## Background
A municipal drainage yard inspects culverts, flooded cellars and tanks where people shouldn't go. It needs a tethered inspection crawler on four tracks, with a camera and a lamp, driven by video from the entry point. The yard maintains its machines itself, with hand tools and catalogue spares.

## Goals
- Look around without moving the machine: at least 150° to each side of straight ahead, and 75° up and down. The driver must also see the way out when reversing.
- Travel at 8 m/min or more, pull 100 N of tether drag over wet concrete, turn under that drag, and get over a 75 mm step.
- Carry 5 kg of sensors on the body and 0.5 kg on the camera head.
- Work up to 25 m from the entry point and under 25 m of water, sealed to IP68.
- Let the crew haul a dead machine out backwards.
- Let the yard change a track without opening any sealed space.

## Constraints
- Passes a 400 x 400 mm opening with the camera level. No longer than 850 mm without the tether.
- No more than 30 kg without sensors, so that two people can lift it.
- Runs from the yard's isolated 48 V DC supply and draws 380 W at most.
- Withstands 500 N at the lifting point, at the rear hauling point and on the tether, and a 150 N knock on the head from a low roof.
- 25 machines a year, at a production cost of no more than €9,000 each, tooling included.

---

## What the brief asks in newtons

I size for a 30 kg machine with 5.5 kg of sensors: 35.5 × 9.81 = 348 N. Under 25 m of water, 0.25 MPa acts on every wall and seal.

Turning is the hard case for the tracks. With all four belts flat, the wheels stand 67 and 287 mm from the middle. At a friction of 0.6 the ground resists with 0.6 × 348 × 0.177 = 37 N m. Over a 276 mm gauge that is 67 N a belt. With 25 N of tether drag and a 49.3 mm pitch radius, each axle needs 4.5 N m. On the four middle wheels alone, where the ground acts at the belt's outer radius of 55 mm, it needs 2.8 N m. So the outer ends of the tracks must be able to lift.

## Tracks that swing in pairs

| Choice | Taken | Rejected, and why |
|---|---|---|
| Tracks | ends swing 25° up and down | fixed flat: 4.5 N m to turn, and no way to lift the bow |
| Swing drives | two, one per pair | four: two more motors and gear trains to pay for |
| Track motors | lengthwise, with mitre gears | across: two 88 mm bodies need 176 mm, the hull has 166 |
| Hull | milled from plate | casting: a pattern spread over few hulls; welding: seams to seal and warp |
| Head leads | coiled cord, limited pan | slip ring: another seal and a costly part, for turns nobody asked for |

A cross rod joins the idler ends of each pair. Hexagons on the rod carry the swing torque to the far module. Raised 25°, the underside of the track's nose stands 220 × sin 25° = 93 mm up, above the 75 mm step.

The wheels of a module stand 220 mm apart. Lifting the whole machine on the idlers, with 5 kg placed 120 mm ahead of the middle, asks (15.25 + 3.55) × 9.81 × 0.22 = 41 N m of the front pair, if the tracks roll along as it swings. Using the full 850 mm would give 303 mm centres and 55 N m.

## One hole for two motions

Each track axle must turn inside a module that itself swings. A flanged cartridge does both jobs. It swings in two acetal bushes in the 21 mm hull wall, with one O-ring between them. Inside it the 12 mm shaft runs in two 6001 bearings, behind two O-rings and a lip seal. The shaft's outer end is 11 mm, so its keyway and grooves pass the seals without touching them.

Water pushes each cartridge inward with 0.25 × π/4 × 44² = 380 N. It moves through 0.25 mm of end play, so the motors are placed for that position and both mitre gears stand 0.1 mm back.

## Track drive

A 25 W planetary motor gives 3.8 N m at 30 rpm, and about 3.6 N m reaches the axle after the 1:1 mitre gears. That covers 2.8 N m. On the middle wheels, the four belts pull 4 × 3.6 / 0.055 = 262 N before losses. The 31-tooth T10 pulley moves 310 mm a turn, or 9.3 m/min.

As the machine turns, the tether pulls askew at its support rod's end, 0.4 m behind the middle. At 45°, with 14 N m from the ground, that asks (14 + 71 × 0.4) / (2 × 0.276) + 18 = 95 N a belt, or 5.2 N m an axle. So the tether must pull from nearer the middle, on an arm that swings sideways; its place and the grip it needs have to be worked out.

## Swing drive, and what happens in a fall

A worm motor gives 6 N m. Stages of 19:35 and 13:83 multiply it by 11.8 to 71 N m. I allow 32% for losses, which leaves 48 N m against 41. The worm holds the pose without a brake.

A landing would overload that worm, so a slip clutch sits on the pinion. The motor brings 6 × 35/19 = 11.1 N m to it. Set to 12 N m, it slips at 77 N m on the pair. The sector's teeth then carry 77 / 0.0519 = 1,480 N. With a form factor of 0.3 for the 13-tooth pinion, its tooth roots see 1,480 / (8 × 1.25 × 0.3), or about 490 MPa. That calls for case-hardened steel.

## Camera head

Pan and tilt each have a gear motor behind a cone clutch that slips at about 2.2 N m, which limits what a knock brings to the gears. For tilt I take 1 kg at 50 mm and the 0.5 kg payload at 71 mm: 0.84 N m, against 1.2 N m. A fixed camera in the rear wall shows the way out.

Sensors have M4 threads of their own, since the lid's one spare thread would let 5 kg turn about its screw. Four in the lid stand 80 mm apart lengthwise and 176 mm across, centred 120 mm ahead of the middle. What they carry must stay clear of the panning head and its cord. Two in the right leg of the head bridge, 10 mm apart, take 0.5 kg with its weight no more than 71 mm from the tilt axis. A jolt of 10 g pulls each lid screw with 5 × 98.1 / 4 = 123 N and loads the head's with up to about 0.5 × 98.1 × (71 + 30) / 10 = 495 N. An M4 screw of A4-70 yields at 8.78 × 450 = 3,950 N. Blanking screws keep grit out of unused threads.

## Materials and processes for 25 a year

At this volume I avoid moulds and patterns. Motors, belts, bearings, seals and connectors are bought.

| Pieces | Material | Process |
|---|---|---|
| Hull, lid | 6061-T6 | milled from plate, hard anodised |
| Side plates | 6061-T6 | laser-cut, bored |
| Cartridges, turret, housings | 6061-T6 | turned, then drilled or milled |
| Drive pulleys | 6061-T6 | turned, hobbed, broached |
| Trays, straps | 5052-H32 | laser-cut; straps bent |
| Shafts, cross rods, rings | stainless 316, the rods cold-drawn | turned, then milled |
| Swing gears | 16MnCr5 | hobbed, case-hardened |
| Bushes, idlers, sliders | acetal | turned or milled; idler teeth hobbed |
| Clutch cones, pinion pins | phosphor bronze | turned |

The hull floor is 6 mm thick. As a long clamped plate 166 mm wide it sees 0.25 × 166² / (2 × 6²) = 96 MPa, against a yield of about 276 MPa.

## Power, tether and leads

Thirty metres of tether with 1.5 mm² supply cores has about 0.7 Ω. At 7.8 A it loses 5.5 V, and the 48-to-24 V converter works down to 30 V. Two like axle boards drive tracks and swing; a hub board does the rest. The six straight outside sockets have different contact counts wherever their wiring differs, so their leads can't be swapped.

The tether's braid is potted round a thimble whose foot is screwed to the lid, so the plug carries no pull. A spring rod holds the tether above the rear cross rod.

## Assembly and service

Bushes go into the hull first, then cartridges with the cross rods between them. Sectors, motors and swing drives follow from inside, then trays and boards. Pulleys, idlers, belts and outer plates go on from outside. The lid stands beside the hull while its leads are plugged in. The head, outside leads and tether come last, before a leak test.

To change a belt, the yard slackens the idler and takes off the strap, end screws and outer plate. The cartridge stays shut. The motors' ordered options aren't shelf stock, so their supply as spares has to be settled before release.

## Check against the brief

| Target | Verdict |
|---|---|
| View 150° / 75°, and rearward | met: 170° / 90°, and a rear camera |
| 8 m/min | met: 9.3 at rated motor speed |
| 100 N pull, turning under drag | pull to be tested: it needs a grip of 0.39 at 26 kg, but at least 100 / ((26 − 9.7) × 9.81) = 0.63 under water, where hull and lid displace 9.7 kg, so belt backing and ballast have to be worked out; turning not met: the drive suffices while the tether pulls straight back, but not at 45° |
| 75 mm step | to be tested: the nose reaches 93 mm |
| 5 kg and 0.5 kg | met by calculation while the tracks roll along with the swing (41 of 48 N m, 0.84 of 1.2 N m); M4 threads in the lid and the head bridge hold the sensors |
| 25 m reach; 25 m depth, IP68 | reach met with 30 m of tether; sealing to be tested |
| Dead machine hauled out | met on level ground: even sliding takes about 0.6 × 348 = 209 N of the rear eye's 500 N; over a 75 mm step a level pull can't lift flat rear wheels, whose centres are 55 mm up: a way to raise the tail has to be worked out, then tested |
| Track change | met: the belt comes off from outside with hex keys, past the closed cartridge |
| 400 mm opening | met: 354 wide, 322 high |
| 850 mm long | met: 740 over the tether's support rod, 684 over the belts |
| 30 kg | estimated at 26 kg, which leaves 4 kg for the tether's arm, the track brakes, ballast and whatever raises the tail; to be weighed |
| 48 V, 380 W | to be tested: with every driver at its limit 7.8 A × 48 V = 374 W, but only if the converter reaches 93% efficiency, and that leaves under 6 W for the four track brakes; the drivers' limits must drop by whatever these draw beyond it |
| 500 N pulls | to be tested: 25 MPa in an M6 eye pulled straight, 500 × 17.5 / (8.5 × 20.1) = 51 MPa pulled sideways, as when the machine hangs from the lid's corner, 27 MPa in the anchor's web; the tether's arm must be sized for its 500 N too |
| 150 N on the head | to be tested: 150 × (322 − 181) / 192 = 110 MPa at the pan spindle's tip |
| €9,000 | not costed: bought units, machining, assembly and tooling must be priced before release; served by two swing drives instead of four, no moulds or patterns, and catalogue motors with ordered options |

These weak spots remain:

- The head's cord bends tightly at full upward tilt, so it is a wearing part. Its radius there must be compared with the cable maker's limit for moving leads, and the cord rerouted if it is tighter.
- The tracks have no holding brake. This eases hauling, but an unpowered machine creeps on a slope and could run into someone. The track motors need brakes that close without power and slip when hauled; their torque, current and place have to be worked out, as at most 12 mm is free behind each motor, and hauling gets heavier.
- If one far track takes a whole landing, 77 N m in torsion alone puts about 150 MPa into the cross rod's 14 mm hexagon. That is above the shear yield of annealed 316, so the rods are cold-drawn bar, ordered with a certified yield of at least 350 MPa against the 150 / 0.577 = 260 MPa needed. This case still needs a test.

Still missing from the model below:

- holding up its release: the tether's arm, the track brakes, ballast for work under water and a way to raise a dead machine's tail over a step

design.py (build123d, millimetres) builds the pieces and their assembly, and ends with product, the parts list, where each made piece names the folder of its shop programs. Its other words: bodies: what moves as one, the first standing still; joins: how the copies of a body hold; joints: a tree, each at 0 in the pose drawn; stops: copies that meet at the end of a range; couples: gears, screws, belts and cables; rolls: how it runs on the floor; cables: drawn only; order: each copy with the way it comes from, and how far; show: about six seconds of the product at work; along: threaded on before the wire is fixed; carries: the load of its use; yearly: how many are made in a year; spec: the ratings, loads, sizes and flows of such a product; drives: what moves each axis; tools: tool points with their payload; harnesses: wires and cables with their ends, holds and runs, cut to length. Part 1 of 3:

FILE: design.py
"""Tethered four-track inspection crawler with two driven flipper pairs and a pan-and-tilt head. +x is the rear, +y the right."""
import math
from functools import cache

from build123d import *


LIFT = (7, 12)
PAN, TILT = -12, -12
SWING_RANGE, PAN_RANGE, TILT_RANGE = 25, 170, 90  # each way

# ---- Threads, seals and fits
PITCH = {3: 0.5, 4: 0.7, 5: 0.8, 6: 1}
CLEAR = {3: 3.4, 4: 4.5, 5: 5.5, 6: 6.6}
LEAD, SINK_D = 0.4, 6.72  # lead-in chamfer; countersink for M3
CORD, GROOVE_W, GROOVE_H = 2, 2.65, 1.6  # O-ring cord and its groove: 20% squeeze, 74% fill
SMALL_CORD, SMALL_GROOVE_W, SMALL_GROOVE_H = 1.5, 2, 1.2
PORT, FINE = 10, 1  # M10 x 1 for sockets and screw plugs; bezels have the same pitch
SLIP, SNUG, TIGHT = 0.06, 0.03, 0.01  # off a spigot or journal; off a shaft in a hub; press of a bearing's tight ring (k6, M7), play of its other (H7)
SOFT_PRESS, SOFT_PLAY = 0.1, 0.25  # acetal: its press, and the play of a bush before pressing closes it
THICK, THIN = 4.76, 3.04  # stock plate

# ---- Hull and lid
HULL_L, HULL_W, HULL_R = 426, 208, 6
HULL_Z, RIM_Z, LID_Z, LID_EDGE = 25, 121, 135, 3
HULL_X, HULL_Y = HULL_L / 2, HULL_W / 2
WALL, BAY_R, FLOOR_Z = 21, 21, 31
BAY_X, BAY_Y = HULL_X - WALL, HULL_Y - WALL
PAD_X, PAD_Y, PAD_Z = 30, 32, 39  # raised floor at each side: it carries a swing drive and stops its sector
BOW, BOW_STEP = 25, (186, 36)  # bevel of 45 degrees that rides over a kerb, and the step in the floor behind it
POST_X, POST_W, POST_Z, POST_SCREWS = (106, 145), 24, 63, (114, 138)  # posts for the motor brackets
RELIEF_X, RELIEF_Y, RELIEF_Z, RELIEF_TOP, RELIEF_R = (96, 199), 96, (38, 46), 106, 26  # walls thinned under the rim, rear and front
LID_CORD, LID_GROOVE_W, LID_GROOVE_H, LID_SEAL = 3.53, 4.7, 2.8, 4.4  # face seal and its distance from the bay
LID_PITCH, LID_SCREW_Y = 101, 94
LID_SCREWS = [(k * LID_PITCH, s * LID_SCREW_Y) for k in range(-2, 3) for s in (1, -1)] + [(s * 2 * LID_PITCH, 0) for s in (1, -1)]
LID_POCKETS, LID_POCKET_R, LID_POCKET_Z = [((56, 170), (-61, 80)), ((-184, -56), (-80, 80))], 21, 129
EYE_AT = (-188, -76)  # lowering eye
BLANK_AT = [(82, -67), (-160, -88), (-160, 88), (-80, -88), (-80, 88)]  # blind threads: one for an accessory, four for 5 kg of sensors
TOW_EYE = (HULL_X, -16, 112)  # takes the recovery line
TEST_PORT = (HULL_X, -35, 93)
HOOK_D, HOOK_R, HOOK_THREAD = 4, 6, 7
HOOK_PATH = [(HULL_X - HOOK_THREAD, -28, 114), (222, -28, 114), (222, -52, 122), (222, -65, 108), (215.2, -60, 76)]

# ---- Track modules; y is measured from the hull's middle, x from the drive axle toward the idler
AXLE_X, AXLE_Z, CENTRES, TRACK_Y = 67, 55, 220, 138
BELT_W, BELT_PITCH, BELT_TEETH, PULLEY_TEETH = 40, 10, 75, 31
BELT_LAND, BELT_TOOTH = 1, ((2.65, 0), (1.74, 2.5))  # T10 to ISO 17396: land inside the pitch line, half a tooth
PITCH_R = PULLEY_TEETH * BELT_PITCH / math.tau
PULLEY_FORM = dict(module=3, teeth=PULLEY_TEETH, shift=-0.4, backlash=0, pressure_angle=14.5)  # grooves of T10 width, deepened to shed grit
PULLEY_D, PULLEY_W, RIM_BORE = 96.6, 41, 77
PULLEY_Y = (TRACK_Y - PULLEY_W / 2, TRACK_Y + PULLEY_W / 2)
PULLEY_WEB, IDLER_WEB, WEB_HOLES, WEB_HOLE_D, WEB_HOLE_R = (128, 148), (124, 152), 6, 19, 27
SPOKES_D, SPOKE_T = (24, 76), 7  # the pulley's web is thinned between these diameters
PLATE_D, PLATE_GAP = 104, 42
INNER_Y, OUTER_Y = TRACK_Y - PLATE_GAP / 2, TRACK_Y + PLATE_GAP / 2  # the faces toward the belt
INNER_FACE, OUTER_FACE = INNER_Y - THICK, OUTER_Y + THIN
ROD_D, BOSS_D, BOSS_H, BOSS_SCREW_R, TENSION, SLOT_W = 15.875, 36, 5, 13, 4, 4.8
HUB_Y, HUB_SEAT, HUB_PLAY, HUB_WASHER_D, HUB_WASHER_H = OUTER_FACE + BOSS_H, 20, 0.6, 28, 3
ROD_FLATS, ROD_BORE, ROD_SHOULDER = 14, 16, 112.5  # a hexagon at each end of the rod takes the swing torque across
TENON_D, TENON_W, TENON_SLOT, TORQUE_NOSE, TORQUE_SCREW_R = 28, 18, 34, 17.2, 14  # the torque ring's tenon slides in the inner plate
ROD_WASHER_D, ROD_WASHER_H = 18, 4  # thick: it bridges the gap over the rod's end
STRAP_X, STRAP_W, STRAP_T, STRAP_TOP, STRAP_LEGS, STRAP_R = 152, 34, 1.52, 56.5, (28, 46), 2
STRAP_SCREWS = [(STRAP_X + u, 37) for u in (-10, 10)]
BLOCK_H = 14  # spacer under the strap
SLIDER_L, SLIDER_Z, SLIDER_SCREWS = 124, (-45.6, -27), [(75, -36), (145, -36)]  # wear strip behind the lower run

# ---- Axle cartridges
SHAFT_D, BEARING_D, BEARING_W, COLLAR_D = 12, 28, 8, 15  # bearing 6001
BEARING_Y = (71, 89)
STUB_D, STUB_Y = 11, 124.5  # keyway and grooves lie on a thinner end, and pass the seals without touching
SWING_BORE, SWING_LAND, SWING_NECK, SWING_FLATS, SWING_NOSE = 44, 43.6, 40, 36, 35  # the land beside the seal stays clear of the hull: only the bushes bear
BUSH_SEAT, BUSH_L, BUSH_FLANGE, BUSH_FLANGE_D = 48, 7, 1.5, 58
CARTRIDGE_Y, FLANGE_D, FLANGE_SCREW_R, PILOT_D = (67.5, 124), 64, 26, 36
FLANGE_Y, FLANGE_PIN = HULL_Y + BUSH_FLANGE + SOFT_PLAY, (5, 10)
SWING_SEAL_Y, SHAFT_SEAL_Y, GREASE_Y = 93.5, (104, 113.5), 109
LIP_D, LIP_W = 22, 7  # shaft seal DIN 3760 12 x 22 x 7
SECTOR_Y, SHIM_D, SHIM_T = (73.4, 81.4), 45, 1
CLIP_35, CLIP_28, CLIP_21, CLIP_15, CLIP_11 = (33, 1.5), (29.4, 1.2), (22, 1), (14.3, 1), (10.5, 1)  # DIN 471 and 472: groove diameter, thickness
KEY, KEY_DEPTH, KEY_RISE = 4, 2.5, 1.8  # DIN 6885: depth in shaft and hub
KEYS = ((59, 10, SHAFT_D), (TRACK_Y, 16, STUB_D))  # middle, length and shaft, under gear and pulley

# ---- Track drives
MITRE_MODULE, MITRE_TEETH, MITRE_FACE = 1.5, 24, 7.5
MITRE_NOSE, MITRE_HUB, MITRE_BACK, MITRE_SCREW = 14.5, 21.2, 28, 24.7  # from the cones' apex
MITRE_Y, MITRE_ROOM = 38, 0.1  # the axle gear's apex; both gears stand back, for backlash when the floor bows at depth
MOTOR_X, MOTOR_Y = 99, MITRE_Y - SOFT_PLAY - MITRE_ROOM  # the water presses each cartridge home through its end play
TRACK_MOTOR = dict(d=36, gear=40, can=48, boss=22, circle=28, shaft=8, flat=7, out=17, deep=7)
BRACKET_T, BRACKET_W, BRACKET_Z, TONGUE_W, TONGUE_LIP = 5, 116, (35, 75), 32, 2
TIP_ROOM = 2  # in the tongue, under the converter's inner screw

# ---- Swing drives
SECTOR_FORM = dict(module=1.25, teeth=83, shift=-0.3, backlash=0.08, pressure_angle=20)
PINION_FORM = dict(module=1.25, teeth=13, shift=0.3, backlash=0.08, pressure_angle=20)
CLUTCH_GEAR_FORM = dict(module=1.25, teeth=35, shift=0, backlash=0.1, pressure_angle=20)
SWING_GEAR_FORM = dict(module=1.25, teeth=19, shift=0, backlash=0.1, pressure_angle=20)
SECTOR_D, SECTOR_COUNT, SECTOR_HUB, PINION_D, CLUTCH_GEAR_D, SWING_GEAR_D = 105.5, 15, 47, 19.5, 46.25, 26.25
TAIL_X, TAIL_H, TAIL_BACK = (16, 34), 6, 24
TAIL_STOP, PAD_STOP = 27, 26.7  # degrees down at which the sector's tail lies flat on the floor; degrees up at which its edge meets the pad
STAGE_CENTRES, STAGE_RATIO = 33.75, CLUTCH_GEAR_FORM["teeth"] / SWING_GEAR_FORM["teeth"]
SWING_CENTRES, SWING_ANGLE = 60, 140
SWING_RATIO = SECTOR_FORM["teeth"] / PINION_FORM["teeth"]
PINION_X = AXLE_X + SWING_CENTRES * math.cos(math.radians(SWING_ANGLE))
PINION_Z = AXLE_Z + SWING_CENTRES * math.sin(math.radians(SWING_ANGLE))
PINION_Y, PIN_D, PIN_Y, PIN_L, PIN_PRESS, PIN_BORE = (72.6, 82.5), 8, 76, 21, 0.04, 8.1
SWING_MOTOR_Y, SWING_GEAR_Y, SWING_GEAR_HUB, SWING_GEAR_SCREW = 46, (54, 62, 70), 18, 58
SWING_GEAR_PLAY = 0.1  # its bore moves in the quench; the set screw takes up the rest
SWING_MOTOR = dict(box=(58, 40, 36), end=18, d=36, can=57, shaft=8, flat=7, out=24, boss=13, holes=[(x, y) for x in (-35, 13) for y in (-15, 15)], screw=4, deep=7)
ANGLE_T, ANGLE_TOE, ANGLE_LIP, ANGLE_EAR, JOURNAL_BUSH = 6, 5, 2, 22, (12, 8)
ANGLE_FOOT, ANGLE_FOOT_T, ANGLE_SCREWS = ((-9, 6), (SWING_MOTOR_Y, 81)), 12, [(-2, 58), (-2, 76)]

# ---- Slip clutch on each pinion: two linings under about 1300 N, set by the nut to 12 N m
CLUTCH_D, CLUTCH_SEAT, CLUTCH_FLATS, CLUTCH_PLAY, CLUTCH_GEAR_W, LINING_T = 35, 13.5, 10.2, 0.15, 5, 1
CLUTCH_HALF = CLUTCH_GEAR_W / 2 + LINING_T + THIN
CLUTCH_Y = PINION_Y[0] - CLUTCH_HALF
SPRING_D, SPRING_PIN, CLUTCH_SPRING, CLUTCH_SET = 20, 10, (1.1, 1.55), 0.28  # DIN 2093 A 20: thickness and free height; how far it is pressed
CLUTCH_NUT_Y = CLUTCH_Y - CLUTCH_HALF - CLUTCH_SPRING[1] + CLUTCH_SET
CLUTCH_THREAD = (SWING_MOTOR_Y + ANGLE_T + 0.3, CLUTCH_NUT_Y + 0.3)

# ---- Electronics
TRAY_X, TRAY_W, TRAY_Z, TRAY_R, TIE_X = (92, 176), 160, BRACKET_Z[1], 3, 70
GUARD_X, GUARD_W, NOTCH_X, NOTCH_Y = 47, 124, 78, (-41, -15)  # the tray roofs the mitre gears against slack wires, and is notched round the swing motor
BOARD_X, BOARD_L, BOARD_T, BOARD_EDGE, STANDOFF_D, STANDOFF_H = 135, 80, 1.6, 4, 4.2, 12
AXLE_BOARD, HUB_BOARD = (-47, 62), (32, 92)  # middle and width in y
BOARD_Z = TRAY_Z + STANDOFF_H
CONVERTER, CONVERTER_Y, CONVERTER_HOLES, CONVERTER_FOOT = (74, 52, 32), 43, 62, 3
RESISTOR, RESISTOR_AT, RESISTOR_EDGE = (16.3, 10.4, 3.2), (158, 56), 3.2  # TO-220; the tray is its heat sink
TRAY_THREADS = [RESISTOR_AT, *[(BOARD_X, CONVERTER_Y + s * CONVERTER_HOLES / 2) for s in (-1, 1)]]
BUS, LAMP_NETS = ["+24V", "GND", "BUS_A", "BUS_B"], ["LAMP_24V", "LAMP_RETURN"]
CAMERA_NETS, REAR_NETS = ["+12V", "GND", "VIDEO_P", "VIDEO_N", "ZOOM"], ["+12V", "GND", "REAR_VIDEO_P", "REAR_VIDEO_N"]
FAR_NETS, NEAR_NETS = ([f"{name}_M1", f"{name}_M2", "+5V", "GND", f"{name}_A", f"{name}_B"] for name in ("FAR", "NEAR"))
SWING_NETS, PAN_NETS, TILT_NETS = ([f"{name}_M1", f"{name}_M2", "+5V", "GND", f"{name}_ANGLE"] for name in ("SWING", "PAN", "TILT"))
AXLE_PLUGS = {"J1": ("VH", BUS), "J2": ("XH", FAR_NETS), "J3": ("XH", NEAR_NETS), "J4": ("XH", SWING_NETS)}  # JST series and the net of each pin
HUB_PLUGS = {"J1": ("VH", ["+48V", *BUS[1:], None]), "J2": ("VH", ["+48V_FUSED", "GND", "GND", "+24V", "+24V", None]), "J3": ("VH", BUS), "J4": ("VH", BUS),
             "J5": ("PH", CAMERA_NETS + LAMP_NETS + TILT_NETS), "J6": ("XH", PAN_NETS), "J7": ("PH", CAMERA_NETS[2:4] + REAR_NETS[2:]), "J8": ("XH", REAR_NETS),
             "J9": ("XH", ["+24V", "DUMP"])}

# ---- Turret
TURRET = [(108, 143), (78, 151), (64, 166)]  # flange, step and column: diameter, top
TURRET_SCREW_R, TURRET_SCREWS, CAP_SCREW_R, CAP_SCREWS = 47, 8, 26, 8
CAP_Z, CAP_BOSS_D, CAP_TOP = 172, 40, 180
SPIGOT_D, SPIGOT_Z, SPIGOT_SEALS, PAN_BEARING_Z = 40, 126.5, (130.5, 163), (135, 153)
PAN_SEALS_Z = (165, 170)  # two O-rings hold the pressure; the lip seal above them keeps grit out
PAN_STOP_D, PAN_STOP_R, PAN_STOP_Z, PAN_FLANGE = 3, 18, 124, (32, 128)  # a pin in the spindle's flange meets one in the pan plate
SPINDLE_D, SPINDLE_COLLAR, PAN_BEARING_W, PAN_LIP_D = 15, 18, 7, 24  # bearing 6902, shaft seal DIN 3760 15 x 24 x 7
SPINDLE_Z, SPINDLE_TIP, TIP_FLAT = (121.5, 205), 12.5, 5.25
NECK_D, NECK_Z, NECK_SCREW_Y, NECK_SEAT, NECK_SET_Z = 32, (181, 223.5), 11, 189, 196
PAN_MOTOR = dict(box=(46, 32, 25), end=14.5, d=24.4, can=31, shaft=6, flat=5.5, out=14, boss=10, holes=[(x, y) for x in (-25, 8) for y in (-9, 9)], screw=3, deep=5)
PAN_PLATE_Z, PAN_PLATE_SCREWS = RIM_Z - THICK, [(x, y) for x in (-16, 32) for y in (-22, 22)]

# ---- Head; y is measured along the tilt axis
TILT_Z, CAN_D, CAN_Y, CAN_ENDS = 244, 50, (-30, 48), (-36, 56)
CAN_BORE, CAN_MOUTH, CAN_WEB, CAN_SCREW_R, CAN_SEALS = 30, 34, (29, 32.5), 20, (-27, 44)
TILT_MOTOR = dict(d=28, gear=33, can=16, boss=16, circle=22, shaft=6, flat=5.5, out=13, deep=5)
TILT_SHAFT_D, TILT_SHAFT_Y, TILT_FLAT, TILT_SEAL_Y = 10, (33, 67), 4, 53.3
TILT_BEARING_D, TILT_BEARING_W, TILT_BEARING_Y = 19, 5, 45.5  # bearing 6800
TILT_STOP_D, TILT_STOP_R, TILT_STOP_DEPTH, TILT_STOP = 4, 13, 3, 92  # a pin in the bridge runs in an arc of the bearing cap
TRUNNION_D, TRUNNION_Y, STEADY_SEAT, STEADY_D = 22, -42, 25, 33  # the bridge's second bearing, at the housing's left end
STEADY_Y, STEADY_W, STEADY_TOP, STEADY_LIP, STEADY_SCREWS, STEADY_THREAD = (-41.5, -36.5), 22, 37, 2, [(-4, 31.5), (4, 31.5)], 10
BRIDGE_T, BRIDGE_Z, LEG_Y, LEG_DROP, CLAMP_WALL, SLIT, EAR = 16, (26, 35), (57, 67), 13, 4, 2.4, (10, 14)
HEAD_MOUNTS = (20, 30)  # heights above the tilt axis of two threads in the right leg, for 0.5 kg of sensors
CAMERA_AT, LAMP_AT = (52, 32, 52), (18, -28, 56)  # middle of the rear faces, from the tilt axis
CAMERA_D, CAMERA_L, BEZEL_D, BEZEL_L, HOOD = 44, 100, 49, 16, 8
WINDOW_D, WINDOW_T, MODULE_D, MODULE_L, CAMERA_ROOM, BACK_WALL = 36, 6, 32, 56, 28, 7
LAMP_D, LAMP_L, LAMP_THREAD, LAMP_BEZEL_D, LAMP_HOOD = 24, 46, 27, 31, 5
GLASS_D, GLASS_T, LED_D, LED_L, LAMP_ROOM = 20, 5, 18, 10, 16
LAMP_POST = (LAMP_AT[1] - 6, LAMP_AT[1] + 6)
CLAMPS = [(CAMERA_AT[1], CAMERA_AT[2], CAMERA_D), (LAMP_AT[1], LAMP_AT[2], LAMP_D)]
CLAMP_SCREWS = [(y - d / 2 - CLAMP_WALL - 5, z + EAR[1] / 2 - 2) for y, z, d in CLAMPS]
REAR_AT, REAR_L, REAR_FLANGE, REAR_SCREW_R, REAR_LEAN = (HULL_X, 50, 87), 47, (62, 5), 27, 15
REAR_WALL, REAR_MODULE_L, REAR_PORT = 4, 15, (20, 0, 15)

# ---- Cone clutches of pan and tilt, measured from the cup's mouth: 254 N of spring lets them slip at about 2.2 N m
CUP_D, CUP_BORE, CUP_DEPTH, CUP_L, CUP_CLIP = 24.5, 21, 9.8, 12, 2.5
CONE_D, CONE_Z, CONE_ANGLE, CONE_NOSE = 20, (3.15, 9.15), 12, 0.5
CONE_SPRING = (0.5, 1.15)  # DIN 2093 C 20: thickness and free height

# ---- Connectors and tether
SOCKET_D, SOCKET_H, SOCKET_STEM, BARREL_D, BARREL_H, PLUG_D, PLUG_END = 17, 5, 8, 12, 12, 19, 33
ANGLED_PLUG = (20, 0, 12)  # where the lead leaves it
LID_SOCKETS = [(157, 41), (146, 62)]  # video branch, rear camera
ELBOW_D, ELBOW_H, ELBOW_STEM, ELBOW_STEM_L, ELBOW_RISE, ELBOW_MOUTH = 24, 22, 16, 17, 6, 14
ELBOW_FLAT = 7  # a flat on the stem sets its heading in a D hole
ELBOWS = [(120, -45, 4), (138, -14, 95)]  # tether and head loom: x, y, heading
TETHER_D, TETHER_PLUG_D, TETHER_PLUG_END, LOOM_PLUG_END, BULB_D, BULB_END = 13, 21, 72, 42, 32, 110
SLEEVE_PATH = [((214, -38.5, 167), 23), ((260, -39, 171), 20), ((314, -40, 171), 16), ((360, -40, 169), 16), ((406, -40, 163), 16)]
THIMBLE_X, THIMBLE_AT, THIMBLE_D, THIMBLE_BORE = (194, 210), (-39.3, 165.6), 25, 17  # the tether's aramid braid is potted round it, inside the bulb
FOOT_X, FOOT_Y, FOOT_T, FOOT_WEB, FOOT_SCREWS = 172, (-33, -7), 8, 10, [(179, -13.5), (203, -13.5)]  # the thimble's foot on the lid
STAY_D, STAY_R, STAY_Y, STAY_Z = 6.35, 30, -66, 153
ANCHOR_X, ANCHOR_W, ANCHOR_T, ANCHOR_LUG, ANCHOR_TOP, ANCHOR_SCREWS, ANCHOR_SET = (104, 146), 14, 12, 132, 163, (111, 124), 139
STAY_PATH = [(ANCHOR_LUG, STAY_Y, STAY_Z), (162, STAY_Y, STAY_Z), (250, -57, 171), (398, -51.5, 169)]
LASHING_X, LASHING_T, LASHING_AT, LASHING_ANGLE = (386, 394), 1.2, (-40, 165.6), 163  # tape that ties the rod to the sleeve

CUT, UP, DOWN = Mode.SUBTRACT, (Align.CENTER, Align.CENTER, Align.MIN), (Align.CENTER, Align.CENTER, Align.MAX)


# ======== Sketches and tools that several pieces share
def stepped(z0, outside, inside=(), lead=LEAD, small=0.5):
    """Half section of a turned piece from z0 upward: (diameter, up to z) for each step. Outer corners get a lead-in, small steps a ramp."""
    def side(steps):
        ramp = lambda d, beside: max(1, 2 * (beside - d)) if 0 < beside - d < small else 0
        return [Vector(d / 2, z) for (below, start), (d, top), (above, _) in zip([(0, z0), *steps], steps, [*steps[1:], (0, 0)])
                for z in (start + ramp(d, below), top - ramp(d, above))]
    corners, points = side(outside) + side(inside or [(0, outside[-1][1])])[::-1], []
    for a, b, c in zip(corners[-1:] + corners, corners, corners[1:] + corners[:1]):
        size = min(lead, 0.4 * (a - b).length, 0.4 * (c - b).length)
        broken = lead and b.X > 0 and (b - a).cross(c - b).Z > (b - a).dot(c - b)
        points += [b + (a - b).normalized() * size, b + (c - b).normalized() * size] if broken else [b]
    return section(*[(p.X, p.Y) for p in points])


def section(*points):
    with BuildSketch(Plane.XZ) as half:
        Polygon(*points, align=None)
    return half.sketch


def groove(d0, d1, middle, width=GROOVE_W):
    return stepped(middle - width / 2, [(d1, middle + width / 2)], [(d0, middle + width / 2)], lead=0)


def spigot_groove(bore, middle):
    return groove(bore - 2 * GROOVE_H, bore + 1, middle)


def span(xs, ys, z=0, radius=0):
    """A level rectangle between two x and two y."""
    with BuildSketch(Plane.XY.offset(z)) as plan:
        with Locations((sum(xs) / 2, sum(ys) / 2)):
            Rectangle(abs(xs[1] - xs[0]), abs(ys[1] - ys[0]))
        if radius:
            fillet(plan.vertices(), radius)
    return plan.sketch


def both(size):
    return (-size, size)


def facing(point, normal):
    return Plane(point, z_dir=normal).location


@cache
def drilled(d, depth):
    with BuildPart() as tool:
        revolve(section((0, 0), (0, -depth - 0.18 * d), (d / 2, -depth), (d / 2, 0)), Axis.Z)
    return tool.part


@cache
def tapped(m, depth):
    """A blind thread from z = 0 downward, drilled two pitches deeper."""
    with BuildPart() as tool:
        Cylinder(m / 2, depth, align=DOWN)
        add(drilled(m - PITCH[m], depth + 2 * PITCH[m]))
    return tool.part


def d_shape(d, flat, z=0):
    """A round with a flat toward +x."""
    with BuildSketch(Plane.XY.offset(z)) as shape:
        Circle(d / 2)
        with Locations((flat, 0)):
            Rectangle(d, d, mode=CUT)
    return shape.sketch


def d_socket(motor, z, play=0.04):
    return d_shape(motor["shaft"] + play, motor["flat"] + play, z)


def two_flats(d, across, z=0):
    with BuildSketch(Plane.XY.offset(z)) as shape:
        Circle(d / 2)
        Rectangle(d, across, mode=Mode.INTERSECT)
    return shape.sketch


def rod_socket(z):
    with BuildSketch(Plane.XY.offset(z)) as shape:
        RegularPolygon(ROD_FLATS / 2, 6, major_radius=False)
        Circle(ROD_BORE / 2, mode=Mode.INTERSECT)
    return shape.sketch


def cone_at(z, mouth=0):
    return CONE_D / 2 - (z - CONE_Z[0]) * math.tan(math.radians(CONE_ANGLE)), mouth + z


def clutch_cup(mouth):
    """Half section of the room for a cone, its spring and its circlip."""
    seat, floor = cone_at(CONE_Z[0] + LEAD, mouth), cone_at(CUP_DEPTH, mouth)
    return (section((0, mouth), (CUP_BORE / 2, mouth), (CUP_BORE / 2, seat[1]), seat, floor, (0, floor[1]))
            + groove(CONE_D, CLIP_21[0], mouth + CUP_CLIP - CLIP_21[1] / 2, CLIP_21[1] + 0.1))


def toothed(tip_d, z, module, teeth, shift, backlash, pressure_angle, count=None):
    """Outline of an involute wheel with a tooth on +x, or of a sector with count teeth."""
    pitch, alpha = module * teeth / 2, math.radians(pressure_angle)
    base, root, tip, step = pitch * math.cos(alpha), pitch - (1.25 - shift) * module, tip_d / 2, math.tau / teeth
    involute = lambda a: math.tan(a) - a
    half = lambda r: (module * (math.pi / 2 + 2 * shift * math.tan(alpha)) - backlash) / (2 * pitch) + involute(alpha) - involute(math.acos(min(base / r, 1)))
    at = lambda r, a: (r * math.cos(a), r * math.sin(a))
    foot = max(base, root)
    heel = half(root) + 0.035 * module / root * (root < base)  # the hob's tip radius widens the tooth at its root
    middles = [(k - (count or 0) // 2) * step for k in range(count or teeth)]
    with BuildSketch(Plane.XY.offset(z)) as wheel:
        with BuildLine():
            for a in middles:
                for s in (-1, 1):
                    ThreePointArc(*[at(r, a + s * half(r)) for r in (foot, (foot + tip) / 2, tip)])
                    if root < base:
                        Line(at(root, a + s * heel), at(base, a + s * half(base)))
                ThreePointArc(at(tip, a - half(tip)), at(tip, a), at(tip, a + half(tip)))
                if not count or a < middles[-1]:
                    ThreePointArc(at(root, a + heel), at(root, a + step / 2), at(root, a + step - heel))
            if count:
                Polyline(at(root, middles[-1] + heel), (0, 0), at(root, middles[0] - heel))
        make_face()
    return wheel.sketch


def board_holes(board):
    return [(x, y) for x in both(BOARD_L / 2 - BOARD_EDGE) for y in both(board[1] / 2 - BOARD_EDGE)]


def circle_of(radius, count, start=0):
    return list(PolarLocations(radius, count, start).local_locations)


# ======== Hull
def lid_seal_line(offset, z):
    return span(both(BAY_X + LID_SEAL + offset), both(BAY_Y + LID_SEAL + offset), z, BAY_R + LID_SEAL + offset)


def well(front, z):
    """The bay's plan below the pads."""
    with BuildSketch(Plane.XY.offset(z)) as plan:
        add([span(xs, both(BAY_Y), radius=BAY_R) for xs in ((-front, -PAD_X), (PAD_X, BAY_X))])
        Rectangle(2 * PAD_X, 2 * PAD_Y)
    return plan.sketch


def elbow_holes(z):
    with BuildSketch(Plane.XY.offset(z)) as holes:
        with Locations(*[Pos(x, y) * Rot(0, 0, heading) for x, y, heading in ELBOWS]):
            add(d_shape(ELBOW_STEM + 0.2, ELBOW_STEM + 0.2 - (ELBOW_STEM / 2 - ELBOW_FLAT)))
        fillet([v for flat in holes.edges().filter_by(GeomType.LINE) for v in flat.vertices()], 2.1)
    return holes.sketch


def make_hull():
    with BuildPart() as hull:
        extrude(span(both(HULL_X), both(HULL_Y), HULL_Z, HULL_R), RIM_Z - HULL_Z)
        extrude(span(both(BAY_X), both(BAY_Y), PAD_Z, BAY_R), RIM_Z, mode=CUT)
        extrude(lid_seal_line(LID_GROOVE_W / 2, RIM_Z) - lid_seal_line(-LID_GROOVE_W / 2, RIM_Z), -LID_GROOVE_H, mode=CUT)
        extrude(section((-HULL_X, HULL_Z), (BOW - HULL_X, HULL_Z), (-HULL_X, HULL_Z + BOW)), HULL_Y, both=True, mode=CUT)
        for front, z in ((BAY_X, BOW_STEP[1]), (BOW_STEP[0], FLOOR_Z)):
            extrude(well(front, z), PAD_Z - z, mode=CUT)
        for e, relief in zip((1, -1), RELIEF_Z):
            extrude(span([e * x for x in RELIEF_X], both(RELIEF_Y), relief, RELIEF_R), RELIEF_TOP - relief, mode=CUT)
            extrude(span([e * x for x in POST_X], both(POST_W / 2), FLOOR_Z, 3), POST_Z - FLOOR_Z)
            with Locations(*[(e * x, 0, POST_Z) for x in POST_SCREWS]):
                add(tapped(5, 12), mode=CUT)
            with Locations(*[(e * x, e * y, PAD_Z) for x, y in ANGLE_SCREWS]):
                add(tapped(5, 9), mode=CUT)
            with Locations(*[facing((e * AXLE_X, s * HULL_Y, AXLE_Z), (0, s, 0)) for s in (1, -1)]):
                Cylinder(SWING_BORE / 2, WALL + 2, align=DOWN, mode=CUT)
                Cylinder(BUSH_SEAT / 2, BUSH_L, align=DOWN, mode=CUT)
                with Locations((0, 0, -BUSH_L)):
                    Cone(SWING_BORE / 2, SWING_BORE / 2 + 1, 1, align=DOWN, mode=CUT)  # lead-in for the O-ring
            with Locations(facing((e * PINION_X, e * HULL_Y, PINION_Z), (0, e, 0))):
                Cylinder(PIN_D / 2, WALL, align=DOWN, mode=CUT)
                Cylinder((PORT - FINE) / 2, 11, align=DOWN, mode=CUT)
                Cylinder(PORT / 2, 9, align=DOWN, mode=CUT)
        with Locations(*[(x, y, RIM_Z) for x, y in LID_SCREWS]):
            add(tapped(5, 12), mode=CUT)
        with Locations(facing(TEST_PORT, (1, 0, 0))):
            Cylinder(PORT / 2, WALL, align=DOWN, mode=CUT)
        with Locations(facing((HULL_X, *HOOK_PATH[0][1:]), (1, 0, 0))):
            add(tapped(HOOK_D, 9), mode=CUT)
        with Locations(facing(TOW_EYE, (1, 0, 0))):
            add(tapped(6, 9.5), mode=CUT)
        with Locations(*[REAR * p for p in circle_of(REAR_SCREW_R, 4, 45)]):
            add(tapped(3, 8), mode=CUT)
    return hull.part


def make_lid():
    with BuildPart() as lid:
        extrude(span(both(HULL_X), both(HULL_Y), RIM_Z, HULL_R), LID_Z - RIM_Z)
        fillet(lid.edges().group_by(Axis.Z)[-1], LID_EDGE)
        for xs, ys in LID_POCKETS:
            extrude(span(xs, ys, RIM_Z, LID_POCKET_R), LID_POCKET_Z - RIM_Z, mode=CUT)
        extrude(elbow_holes(LID_POCKET_Z), LID_Z - LID_POCKET_Z, mode=CUT)
        for d, places in ((SPIGOT_D, [(0, 0)]), (CLEAR[5], LID_SCREWS), (PORT, LID_SOCKETS)):
            with Locations(*[(x, y, LID_Z) for x, y in places]):
                Hole(d / 2)
        with Locations((0, 0, LID_Z)):
            Cone(SPIGOT_D / 2, SPIGOT_D / 2 + 1, 1, align=DOWN, mode=CUT)
            with PolarLocations(TURRET_SCREW_R, TURRET_SCREWS):
                add(tapped(4, 9.5), mode=CUT)
            with Locations(*BLANK_AT):
                add(tapped(4, 9.5), mode=CUT)
            with Locations(*[(x, STAY_Y) for x in ANCHOR_SCREWS]):
                add(tapped(5, 9.5), mode=CUT)
            with Locations(EYE_AT, *FOOT_SCREWS):
                add(tapped(6, 9.5), mode=CUT)
        with Locations(*[facing((x, y, RIM_Z), (0, 0, -1)) for x, y in PAN_PLATE_SCREWS]):
            add(tapped(4, 9.5), mode=CUT)
    return lid.part


def make_bent_rod(path, d, radius):
    with BuildPart() as rod:
        with BuildLine() as line:
            FilletPolyline(*path, radius=radius)
        with BuildSketch(Plane(path[0], z_dir=Vector(path[1]) - Vector(path[0]))):
            Circle(d / 2)
        sweep(path=line.wire())
    return rod.part


def make_line_hook():
    return make_bent_rod(HOOK_PATH, HOOK_D, HOOK_R)


def make_relief_rod():
    return make_bent_rod(STAY_PATH, STAY_D, STAY_R)


def make_relief_bracket():
    with BuildPart() as bracket:
        extrude(span(ANCHOR_X, both(ANCHOR_W / 2), LID_Z), ANCHOR_T)
        fillet(bracket.edges().filter_by(Axis.Z).group_by(Axis.X)[0], 5)
        extrude(span((ANCHOR_LUG, ANCHOR_X[1]), both(ANCHOR_W / 2), LID_Z), ANCHOR_TOP - LID_Z)
        with Locations(*[(x, 0, LID_Z + ANCHOR_T) for x in ANCHOR_SCREWS]):
            Hole(CLEAR[5] / 2)
        with Locations(facing((ANCHOR_X[1], 0, STAY_Z), (1, 0, 0))):
            Hole(6.4 / 2)
        with Locations((ANCHOR_SET, 0, STAY_Z)):
            Cylinder(5 / 2, ANCHOR_TOP - STAY_Z, align=UP, mode=CUT)
    return bracket.part


def make_tether_anchor():
    """Takes the tether's pull into the lid, past the plug."""
    (y, z), top = THIMBLE_AT, LID_Z + FOOT_T
    with BuildPart() as anchor:
        with BuildSketch(Plane.YZ.offset(THIMBLE_X[0])) as side:
            add(span(FOOT_Y, (LID_Z, top)))
            Polygon((FOOT_Y[0], top), (FOOT_Y[0] + FOOT_WEB, top), (y + FOOT_WEB, z), (y, z), align=None)
            with Locations(THIMBLE_AT):
                Circle(THIMBLE_D / 2)
            fillet([v for v in side.vertices() if top < v.Y < z], 5.7)
            with Locations(THIMBLE_AT):
                Circle(THIMBLE_BORE / 2, mode=CUT)
        extrude(amount=THIMBLE_X[1] - THIMBLE_X[0])
        extrude(span((FOOT_X, THIMBLE_X[0]), FOOT_Y, LID_Z), FOOT_T)
        fillet(anchor.edges().filter_by(Axis.X).sort_by_distance((sum(THIMBLE_X) / 2, FOOT_Y[0] + FOOT_WEB, top))[0], 5.7)
        with Locations(*[(*screw, top) for screw in FOOT_SCREWS]):
            Hole(7 / 2)
    return anchor.part


# ======== Axles: z runs outward along the axle
def make_outer_bush():
    with BuildPart() as bush:
        top = HULL_Y + BUSH_FLANGE
        revolve(stepped(HULL_Y - BUSH_L + 0.2, [(BUSH_SEAT + SOFT_PRESS, HULL_Y), (BUSH_FLANGE_D, top)], [(SWING_BORE - SLIP + SOFT_PLAY, top)]), Axis.Z)
    return bush.part


def make_inner_bush():
    with BuildPart() as bush:
        top = BAY_Y + BUSH_L - 1
        revolve(stepped(BAY_Y - BUSH_FLANGE, [(SECTOR_HUB, BAY_Y), (SWING_BORE + SOFT_PRESS, top)], [(SWING_NECK + SOFT_PLAY, top)]), Axis.Z)
    return bush.part


def make_cartridge():
    start, end = CARTRIDGE_Y
    with BuildPart() as cartridge:
        revolve(stepped(start, [(SWING_NOSE, SECTOR_Y[0] + 0.2), (SWING_NECK, BAY_Y + BUSH_L), (SWING_LAND, HULL_Y - BUSH_L + 1), (SWING_BORE - SLIP, FLANGE_Y),
                                (FLANGE_D, INNER_FACE), (PILOT_D - SLIP, end)],
                        [(BEARING_D + TIGHT, BEARING_Y[1] + BEARING_W), (20, BEARING_Y[1] + BEARING_W + 1), (SHAFT_D + 0.2, end - LIP_W - 0.3), (LIP_D, end)]), Axis.Z)
        revolve(spigot_groove(SWING_BORE, SWING_SEAL_Y), Axis.Z, mode=CUT)
        for y in SHAFT_SEAL_Y:
            revolve(groove(SHAFT_D, SHAFT_D + 2 * GROOVE_H + 0.2, y), Axis.Z, mode=CUT)
        revolve(groove(CLIP_35[0], SWING_BORE, SECTOR_Y[0] - SHIM_T - CLIP_35[1] / 2, CLIP_35[1] + 0.1), Axis.Z, mode=CUT)
        revolve(groove(SHAFT_D, CLIP_28[0], BEARING_Y[0] - CLIP_28[1] / 2, CLIP_28[1] + 0.1), Axis.Z, mode=CUT)
        with Locations((0, 0, SECTOR_Y[1])):
            with PolarLocations(SWING_FLATS / 2 + 2, 6, 90 - SWING_ANGLE):
                Box(4, SWING_NECK / 2, SECTOR_Y[1] - start, align=DOWN, mode=CUT)  # hexagon that the sector drives
        with Locations((0, 0, INNER_FACE)):
            with PolarLocations(FLANGE_SCREW_R, 4, 45):
                Hole(4 / 2)
            with PolarLocations(FLANGE_SCREW_R, 2, 90):
                Hole(FLANGE_PIN[0] / 2)  # spring pins take the swing torque into the plate
        with Locations(*[facing((x, 0, GREASE_Y), (x, 0, 0)) for x in both(FLANGE_D / 2)]):  # grease goes in at one side until it shows at the other
            Cylinder(2.5 / 2, FLANGE_D / 2, align=DOWN, mode=CUT)
            Cylinder(3 / 2, 6, align=DOWN, mode=CUT)
    return cartridge.part


def make_drive_shaft():
    end, (first, second) = HUB_Y + HUB_PLAY, BEARING_Y
    with BuildPart() as shaft:
        revolve(stepped(MITRE_Y + MITRE_NOSE, [(SHAFT_D - SNUG, first), (SHAFT_D + TIGHT, first + BEARING_W), (COLLAR_D, second), (SHAFT_D + TIGHT, second + BEARING_W),
                                               (SHAFT_D - SNUG, STUB_Y), (STUB_D - SNUG, end)], small=1.5), Axis.Z)
        for y in (PULLEY_WEB[0] - CLIP_11[1] / 2, PULLEY_WEB[1] + CLIP_11[1] / 2):
            revolve(groove(CLIP_11[0], COLLAR_D, y, CLIP_11[1] + 0.1), Axis.Z, mode=CUT)
        for y, length, d in KEYS:
            with Locations((0, 0, y)):
                add(make_key(length, d), mode=CUT)
        with Locations((0, 0, end)):
            add(tapped(6, 12), mode=CUT)
    return shaft.part


def make_swing_sector():
    thick, drop, (heel, toe) = SECTOR_Y[1] - SECTOR_Y[0], AXLE_Z - FLOOR_Z, TAIL_X
    with BuildPart() as sector:
        extrude(toothed(SECTOR_D, SECTOR_Y[0], **SECTOR_FORM, count=SECTOR_COUNT), thick)
        with Locations((0, 0, SECTOR_Y[0])):
            Cylinder(SECTOR_HUB / 2, thick, align=UP)
        fillet([e for e in sector.edges().filter_by(Axis.Z) if 0 < e.center().X < SECTOR_HUB / 2], 6)
        with BuildSketch(Plane.XY.offset(SECTOR_Y[0]).rotated((0, 0, SWING_ANGLE - TAIL_STOP))) as tail:
            Polygon(tuple(Vector(SECTOR_HUB / 2, 0).rotate(Axis.Z, -TAIL_BACK))[:2], (toe, drop - TAIL_H), (toe, drop), (heel, drop), (0, SECTOR_HUB / 2), align=None)
            fillet(tail.vertices().group_by(Axis.X)[-1], 2)
        extrude(amount=thick)
        with BuildSketch(Plane.XY.offset(SECTOR_Y[0])) as bore:
            RegularPolygon((SWING_FLATS + SLIP) / 2, 6, major_radius=False)
            fillet(bore.vertices(), 3.3)
        extrude(amount=thick, mode=CUT)
    return sector.part


def make_ring(outer, bore, z0, z1, lead=LEAD):
    with BuildPart() as ring:
        revolve(stepped(z0, [(outer, z1)], [(bore, z1)], lead), Axis.Z)
    return ring.part


def make_swing_collar():
    return make_ring(SECTOR_HUB, SWING_NECK + 0.2, *SECTOR_Y)


def make_swing_pinion():
    seat = CLUTCH_Y - CLUTCH_HALF + 0.4  # the outer plate overhangs it as the linings wear
    with BuildPart() as pinion:
        revolve(stepped(SWING_MOTOR_Y, [(PIN_D - SLIP, CLUTCH_THREAD[0]), (SPRING_PIN, CLUTCH_Y)]), Axis.Z)
        extrude(two_flats(CLUTCH_SEAT, CLUTCH_FLATS, seat), PINION_Y[0] - seat)
        extrude(toothed(PINION_D, PINION_Y[0], **PINION_FORM), PINION_Y[1] - PINION_Y[0])
        with Locations((0, 0, PIN_Y - 0.3)):
            Cylinder(PIN_BORE / 2, PIN_L, align=UP, mode=CUT)
    return pinion.part


def make_clutch_gear():
    with BuildPart() as gear:
        extrude(toothed(CLUTCH_GEAR_D, 0, **CLUTCH_GEAR_FORM), CLUTCH_GEAR_W / 2, both=True)
        Hole((CLUTCH_SEAT + SLIP) / 2)
    return gear.part


def make_clutch_plate():
    with BuildPart() as plate:
        with BuildSketch():
            Circle(CLUTCH_D / 2)
            add(two_flats(CLUTCH_SEAT + CLUTCH_PLAY, CLUTCH_FLATS + CLUTCH_PLAY), mode=CUT)
        extrude(amount=THIN)
    return plate.part


def make_swing_gear():
    start, teeth, end = SWING_GEAR_Y
    with BuildPart() as gear:
        revolve(stepped(start, [(SWING_GEAR_HUB, end)]), Axis.Z)
        extrude(toothed(SWING_GEAR_D, teeth, **SWING_GEAR_FORM), end - teeth)
        extrude(d_socket(SWING_MOTOR, start, SWING_GEAR_PLAY), end - start, mode=CUT)
        with Locations(facing((0, 0, SWING_GEAR_SCREW), (1, 0, 0))):
            Cylinder(4 / 2, SWING_GEAR_HUB, align=UP, mode=CUT)
    return gear.part


def make_pinion_pin():
    """Bronze journal for the pinion's free end, shut in by the screw plug behind it."""
    with BuildPart() as pin:
        revolve(stepped(PIN_Y, [(PIN_D + PIN_PRESS, PIN_Y + PIN_L)]), Axis.Z)
    return pin.part


def make_swing_bracket():
    """Its toes straddle the pad, which puts the pinion's bush in line with the pin in the wall."""
    sole, toe, motor_z = PAD_Z - ANGLE_LIP, PAD_X + ANGLE_TOE, PINION_Z - STAGE_CENTRES
    right, top = PINION_X + SWING_MOTOR["end"] + 1, motor_z + SWING_MOTOR["box"][1] / 2
    with BuildPart() as bracket:
        with BuildSketch(Plane.XZ.offset(-SWING_MOTOR_Y)) as plate:
            Polygon((-toe, sole), (right, sole), (right, top), (right - SWING_MOTOR["box"][0] - 1, top), (-toe, PAD_Z + ANGLE_TOE), align=None)
            with Locations((PINION_X, top)):
                SlotCenterToCenter(2 * (PINION_Z - top), ANGLE_EAR, rotation=90)
            fillet(plate.vertices().sort_by_distance((PINION_X, top))[:2], 6.5)
        extrude(amount=-ANGLE_T)
        extrude(span(both(PAD_X + 0.05), (PAD_Y, BAY_Y), sole), ANGLE_LIP, mode=CUT)
        extrude(span(*ANGLE_FOOT, PAD_Z), ANGLE_FOOT_T)
        with Locations(SWING_DRIVE):
            Hole(JOURNAL_BUSH[0] / 2)
        with Locations(WORM_DRIVE):
            Hole((SWING_MOTOR["boss"] + SNUG) / 2)
            with Locations(*SWING_MOTOR["holes"]):
                Hole(CLEAR[4] / 2)
        with Locations(*[(x, y, PAD_Z) for x, y in ANGLE_SCREWS]):
            Hole(CLEAR[5] / 2)
    return bracket.part


def make_motor_bracket():
    with BuildPart() as bracket:
        extrude(span((MOTOR_X - BRACKET_T, MOTOR_X), both(BRACKET_W / 2), BRACKET_Z[0]), BRACKET_Z[1] - BRACKET_Z[0])
        extrude(span((MOTOR_X, POST_X[1]), both(TONGUE_W / 2), BRACKET_Z[1]), POST_Z - TONGUE_LIP - BRACKET_Z[1])
        fillet([e for e in bracket.edges().filter_by(Axis.Z).group_by(Axis.X)[1] if abs(e.center().Y) < TONGUE_W], 4.2)
        extrude(span((MOTOR_X, POST_X[1] + 10), both(POST_W / 2 + 0.05), POST_Z, 4.2), -TONGUE_LIP, mode=CUT)  # straddles the post; sliding sets the backlash
        with Locations(*[(x, 0, POST_Z) for x in POST_SCREWS]):
            Hole(6 / 2)
        with Locations((*TRAY_THREADS[1], BRACKET_Z[1])):
            add(drilled(CLEAR[4], TIP_ROOM), mode=CUT)
        with Locations(*[motor_place(s) for s in (1, -1)]):
            Cylinder((TRACK_MOTOR["boss"] + 0.1) / 2, BRACKET_T, align=UP, mode=CUT)
            with PolarLocations(TRACK_MOTOR["circle"] / 2, 4, 45):
                Cylinder(CLEAR[3] / 2, BRACKET_T, align=UP, mode=CUT)
    return bracket.part


def make_tray():
    with BuildPart() as tray:
        with BuildSketch() as plan:
            add(span(TRAY_X, both(TRAY_W / 2), radius=TRAY_R))
            add(span((GUARD_X, TRAY_X[1]), both(GUARD_W / 2)))
            add(span((0, NOTCH_X), NOTCH_Y, radius=TRAY_R), mode=CUT)
            fillet(plan.vertices().group_by(Axis.X)[0], TRAY_R)
            with Locations(*[(TIE_X, y) for y in both(6)]):
                SlotOverall(6, 3.2, mode=CUT)  # for a cable tie
            with Locations(*[(x, 0) for x in POST_SCREWS]):
                Circle(CLEAR[5] / 2, mode=CUT)
            with Locations(*[(BOARD_X + x, b[0] + y) for b in (AXLE_BOARD, HUB_BOARD) for x, y in board_holes(b)]):
                Circle(STANDOFF_D / 2, mode=CUT)
            with Locations(*TRAY_THREADS):
                Circle(3 / 2, mode=CUT)
        extrude(amount=THIN)
    return tray.part


def make_board(board):
    with BuildPart() as bare:
        Box(BOARD_L, board[1], BOARD_T, align=UP)
        with Locations(*board_holes(board)):
            Hole(3.2 / 2)
    return bare.part


def make_axle_board():
    return make_board(AXLE_BOARD)


def make_hub_board():
    return make_board(HUB_BOARD)


# ======== Track modules: flat pieces lie with x toward the idler and y up
def make_side_plate(thickness, seat, boss_screw_r, screws):
    with BuildPart() as plate:
        with BuildSketch():
            with Locations((CENTRES / 2, 0)):
                SlotCenterToCenter(CENTRES, PLATE_D)
            Circle(seat / 2, mode=CUT)
            with Locations((CENTRES, 0)):  # the rod slides here to tension the belt
                SlotCenterToCenter(TENSION, SHAFT_D + 0.4, mode=CUT)
                with Locations(*[(0, y) for y in both(boss_screw_r)]):
                    SlotCenterToCenter(TENSION, SLOT_W, mode=CUT)
            with Locations(*screws):
                Circle(CLEAR[5] / 2, mode=CUT)
        extrude(amount=thickness)
    return plate.part


def make_inner_plate():
    with BuildPart() as plate:
        add(make_side_plate(THICK, PILOT_D, TORQUE_SCREW_R, STRAP_SCREWS + SLIDER_SCREWS))
        extrude(span([CENTRES + x for x in both(TENON_SLOT / 2)], both(TENON_W / 2), radius=4.2), THICK, mode=CUT)
        with PolarLocations(FLANGE_SCREW_R, 4, 45):
            Hole(CLEAR[4] / 2)
        with PolarLocations(FLANGE_SCREW_R, 2, 90):
            Hole(FLANGE_PIN[0] / 2)
    return plate.part


def make_outer_plate():
    return make_side_plate(THIN, HUB_SEAT, BOSS_SCREW_R, STRAP_SCREWS)


def make_wheel(web, bore):
    with BuildPart() as wheel:
        extrude(toothed(PULLEY_D, PULLEY_Y[0], **PULLEY_FORM), PULLEY_W)
        revolve(stepped(PULLEY_Y[0], [(PLATE_D, PULLEY_Y[1])], [(RIM_BORE, web[0]), *bore, (RIM_BORE, PULLEY_Y[1])]), Axis.Z, mode=Mode.INTERSECT)
        with Locations((0, 0, TRACK_Y)):
            with PolarLocations(WEB_HOLE_R, WEB_HOLES, 30):
                Hole(WEB_HOLE_D / 2)
    return wheel.part


def make_drive_pulley():
    with BuildPart() as pulley:
        add(make_wheel(PULLEY_WEB, [(STUB_D, PULLEY_WEB[1])]))
        for y in PULLEY_Y:
            revolve(groove(*SPOKES_D, y, PULLEY_W - SPOKE_T), Axis.Z, mode=CUT)
        extrude(span((0, STUB_D / 2 + KEY_RISE), both(KEY / 2), PULLEY_Y[0]), PULLEY_W, mode=CUT)
    return pulley.part


def make_idler():
    return make_wheel(IDLER_WEB, [(BEARING_D - SOFT_PRESS, IDLER_WEB[0] + BEARING_W), (24, IDLER_WEB[1] - BEARING_W), (BEARING_D - SOFT_PRESS, IDLER_WEB[1])])


def make_idler_spacer():
    return make_ring(COLLAR_D, SHAFT_D + 0.2, IDLER_WEB[0] + BEARING_W, IDLER_WEB[1] - BEARING_W, 0.2)


def make_cross_rod():
    end, step = HUB_Y - 1, IDLER_WEB[0] - 0.3
    with BuildPart() as rod:
        revolve(stepped(-end, [(SHAFT_D - SNUG, -step), (ROD_D, step), (SHAFT_D - SNUG, end)]), Axis.Z)
        with Locations(up(ROD_SHOULDER), up(-ROD_SHOULDER, True)):
            with PolarLocations((ROD_FLATS - SNUG) / 2 + 1, 6, 90):
                Box(2, ROD_D, step - ROD_SHOULDER, align=UP, mode=CUT)
        with Locations(*[facing((0, 0, z), (0, 0, z)) for z in both(end)]):
            add(tapped(6, 12), mode=CUT)
    return rod.part


def make_rod_boss(bore=SHAFT_D + 0.1, screw_r=BOSS_SCREW_R):
    with BuildPart() as boss:
        add(make_ring(BOSS_D, bore, 0, BOSS_H))
        with PolarLocations(screw_r, 2, 90):
            Hole(CLEAR[4] / 2)
    return boss.part


def make_inner_boss():
    return make_rod_boss(ROD_BORE, TORQUE_SCREW_R)


def make_torque_ring():
    with BuildPart() as ring:
        revolve(stepped(INNER_Y, [(BOSS_D, INNER_Y + BOSS_H), (TORQUE_NOSE, IDLER_WEB[0])], lead=0.2), Axis.Z)
        extrude(two_flats(TENON_D, TENON_W - SLIP, ROD_SHOULDER), INNER_Y - ROD_SHOULDER)
        extrude(rod_socket(ROD_SHOULDER), IDLER_WEB[0] - ROD_SHOULDER, mode=CUT)
        with Locations((0, 0, INNER_Y)):
            with PolarLocations(TORQUE_SCREW_R, 2, 90):
                Hole(4 / 2)
    return ring.part


def make_tension_ring():
    nose = IDLER_WEB[0] - INNER_Y
    with BuildPart() as ring:
        revolve(stepped(0, [(BOSS_D - 2, BOSS_H), (ROD_D, nose)], [(SHAFT_D + 0.1, nose)]), Axis.Z)
        with PolarLocations(BOSS_SCREW_R, 2, 90):
            Hole(4 / 2)
    return ring.part

def make_hub_bush():
    with BuildPart() as bush:
        revolve(stepped(OUTER_Y - 4, [(HUB_SEAT + SOFT_PRESS, OUTER_FACE), (BOSS_D, HUB_Y)], [(STUB_D - SNUG + SOFT_PLAY, HUB_Y)]), Axis.Z)
    return bush.part


def make_hub_washer():
    return make_ring(HUB_WASHER_D, CLEAR[6], 0, HUB_WASHER_H)


def make_rod_washer():
    return make_ring(ROD_WASHER_D, CLEAR[6], 0, ROD_WASHER_H)


def make_strap():
    inner, outer = INNER_FACE - 0.3 - TRACK_Y, OUTER_FACE - TRACK_Y
    with BuildPart() as strap:
        with BuildSketch(Plane.YZ):
            add(span((inner - STRAP_T, outer + STRAP_T), (0, STRAP_TOP + STRAP_T), radius=STRAP_R + STRAP_T))
            add(span((inner, outer), (0, STRAP_TOP), radius=STRAP_R), mode=CUT)
            for side, foot in zip((1, -1), STRAP_LEGS):
                add(span((0, side * PLATE_GAP), (0, foot)), mode=CUT)
        extrude(amount=STRAP_W / 2, both=True)
        with Locations(*[facing((x - STRAP_X, outer, z), (0, 1, 0)) for x, z in STRAP_SCREWS]):
            Hole(CLEAR[5] / 2)
    return strap.part


def make_strap_block():
    with BuildPart() as block:
        with BuildSketch():
            with Locations((STRAP_X, STRAP_SCREWS[0][1])):
                RectangleRounded(STRAP_W, BLOCK_H, 3)
        extrude(amount=PLATE_GAP / 2, both=True)
        with Locations(*[facing((x, y, z), (0, 0, z)) for x, y in STRAP_SCREWS for z in both(PLATE_GAP / 2)]):
            add(tapped(5, 13), mode=CUT)
    return block.part


def make_slider():
    with BuildPart() as slider:
        extrude(span(both(SLIDER_L / 2), SLIDER_Z, radius=8), -PULLEY_W)
        with Locations(*[(x - CENTRES / 2, y) for x, y in SLIDER_SCREWS]):
            add(tapped(5, 13), mode=CUT)
    return slider.part


# ======== Turret
def make_turret_base():
    top, seat = TURRET[-1][1], PAN_BEARING_Z[1] + PAN_BEARING_W
    with BuildPart() as base:
        revolve(stepped(SPIGOT_Z, [(SPIGOT_D - SLIP, LID_Z), *TURRET],
                        [(PAN_FLANGE[0] + 1, PAN_FLANGE[1] + 0.5), (CUP_D + 0.6, PAN_BEARING_Z[0]), (BEARING_D - TIGHT, seat - 0.2), (SPIGOT_D, top)], 0.8), Axis.Z)
        revolve(spigot_groove(SPIGOT_D, SPIGOT_SEALS[0]), Axis.Z, mode=CUT)
        with Locations((0, 0, top)):
            with PolarLocations(TURRET_SCREW_R, TURRET_SCREWS):
                Hole(CLEAR[4] / 2)
            with PolarLocations(CAP_SCREW_R, CAP_SCREWS):
                add(tapped(4, 9), mode=CUT)
    return base.part


def make_turret_cap():
    with BuildPart() as cap:
        revolve(stepped(PAN_BEARING_Z[1] + PAN_BEARING_W, [(SPIGOT_D - SLIP, TURRET[-1][1]), (TURRET[-1][0], CAP_Z), (CAP_BOSS_D, CAP_TOP)],
                        [(PAN_LIP_D, PAN_SEALS_Z[0] - 3), (SPINDLE_D + 0.2, CAP_TOP - LIP_W), (PAN_LIP_D, CAP_TOP)]), Axis.Z)
        revolve(spigot_groove(SPIGOT_D, SPIGOT_SEALS[1]), Axis.Z, mode=CUT)
        for z in PAN_SEALS_Z:
            revolve(groove(SPINDLE_D, SPINDLE_D + 2 * GROOVE_H + 0.2, z), Axis.Z, mode=CUT)
        with Locations((0, 0, CAP_Z)):
            with PolarLocations(CAP_SCREW_R, CAP_SCREWS):
                Hole(CLEAR[4] / 2)
    return cap.part


def make_pan_spindle():
    with BuildPart() as spindle:
        revolve(stepped(SPINDLE_Z[0], [PAN_FLANGE, (CUP_D, SPINDLE_Z[0] + CUP_L), (SPINDLE_COLLAR, PAN_BEARING_Z[0]), (SPINDLE_D - TIGHT, NECK_Z[0]), (SPINDLE_TIP - SNUG, SPINDLE_Z[1])]), Axis.Z)
        revolve(clutch_cup(SPINDLE_Z[0]), Axis.Z, mode=CUT)
        revolve(groove(CLIP_15[0], SPINDLE_COLLAR, PAN_BEARING_Z[1] + PAN_BEARING_W + CLIP_15[1] / 2, CLIP_15[1] + 0.1), Axis.Z, mode=CUT)
        with Locations(facing((0, 0, PAN_STOP_Z), (1, 0, 0))):
            Cylinder(PAN_STOP_D / 2, PAN_STOP_R, align=UP, mode=CUT)
        extrude(span((TIP_FLAT, SPINDLE_TIP), both(SPINDLE_TIP), NECK_SET_Z), 4, both=True, mode=CUT)
    return spindle.part


def make_pan_spacer():
    return make_ring(SPINDLE_COLLAR, SPINDLE_D + 0.2, PAN_BEARING_Z[0] + PAN_BEARING_W, PAN_BEARING_Z[1], 0.2)


def make_clutch_cone():
    with BuildPart() as cone:
        revolve(section((0, CONE_NOSE), (SPRING_PIN / 2, CONE_NOSE), (SPRING_PIN / 2, CONE_Z[0]), *map(cone_at, CONE_Z), (0, CONE_Z[1])), Axis.Z)
        extrude(d_socket(PAN_MOTOR, 0), CUP_DEPTH, mode=CUT)
    return cone.part


def make_pan_plate():
    (x0, y0), *_, (x1, y1) = PAN_PLATE_SCREWS
    with BuildPart() as plate:
        extrude(span((x0 - 8, x1 + 8), (y0 - 8, y1 + 8), radius=5), THICK)
        Hole((PAN_MOTOR["boss"] + 1) / 2)
        with Locations(*PAN_PLATE_SCREWS):
            Hole(SLOT_W / 2)
        with Locations((PAN_STOP_R, 0)):
            Hole(PAN_STOP_D / 2)
        with Locations(*[(-x, y, THICK) for x, y in PAN_MOTOR["holes"]]):
            CounterSinkHole(CLEAR[3] / 2, SINK_D / 2, counter_sink_angle=90)
    return plate.part


def make_neck():
    with BuildPart() as neck:
        revolve(stepped(NECK_Z[0], [(NECK_D, NECK_Z[1])], [(SPINDLE_TIP, NECK_Z[1])]), Axis.Z)
        with Locations((0, 0, TILT_Z)):
            Cylinder(CAN_D / 2, 2 * NECK_D, rotation=(90, 0, 0), mode=CUT)  # saddle
        with Locations(*[facing((0, y, NECK_Z[0]), (0, 0, -1)) for y in both(NECK_SCREW_Y)]):
            CounterBoreHole(CLEAR[4] / 2, 7.5 / 2, NECK_SEAT - NECK_Z[0])
        with Locations(facing((0, 0, NECK_SET_Z), (-1, 0, 0))):
            Cylinder(5 / 2, NECK_D, align=UP, mode=CUT)
    return neck.part


# ======== Head: the tilt housing's z is the tilt axis, its +y points down
def make_tilt_housing():
    with BuildPart() as housing:
        revolve(stepped(CAN_Y[0], [(CAN_D, CAN_Y[1])], [(CAN_MOUTH, CAN_SEALS[0] + 4), (CAN_BORE, CAN_WEB[0]), (TILT_MOTOR["boss"] + 0.1, CAN_WEB[1]), (CAN_MOUTH, CAN_Y[1])], 0.6), Axis.Z)
        with Locations((0, 0, CAN_WEB[1])):
            with PolarLocations(TILT_MOTOR["circle"] / 2, 4, 45):
                CounterSinkHole(CLEAR[3] / 2, SINK_D / 2, counter_sink_angle=90)
        with Locations(*[facing((0, 0, y), (0, 0, y)) for y in CAN_Y]):
            with PolarLocations(CAN_SCREW_R, 4, 45):
                add(tapped(3, 9), mode=CUT)
        with Locations(*[facing((0, CAN_D / 2, y), (0, 1, 0)) for y in both(NECK_SCREW_Y)]):
            add(tapped(4, 6.5), mode=CUT)
    return housing.part
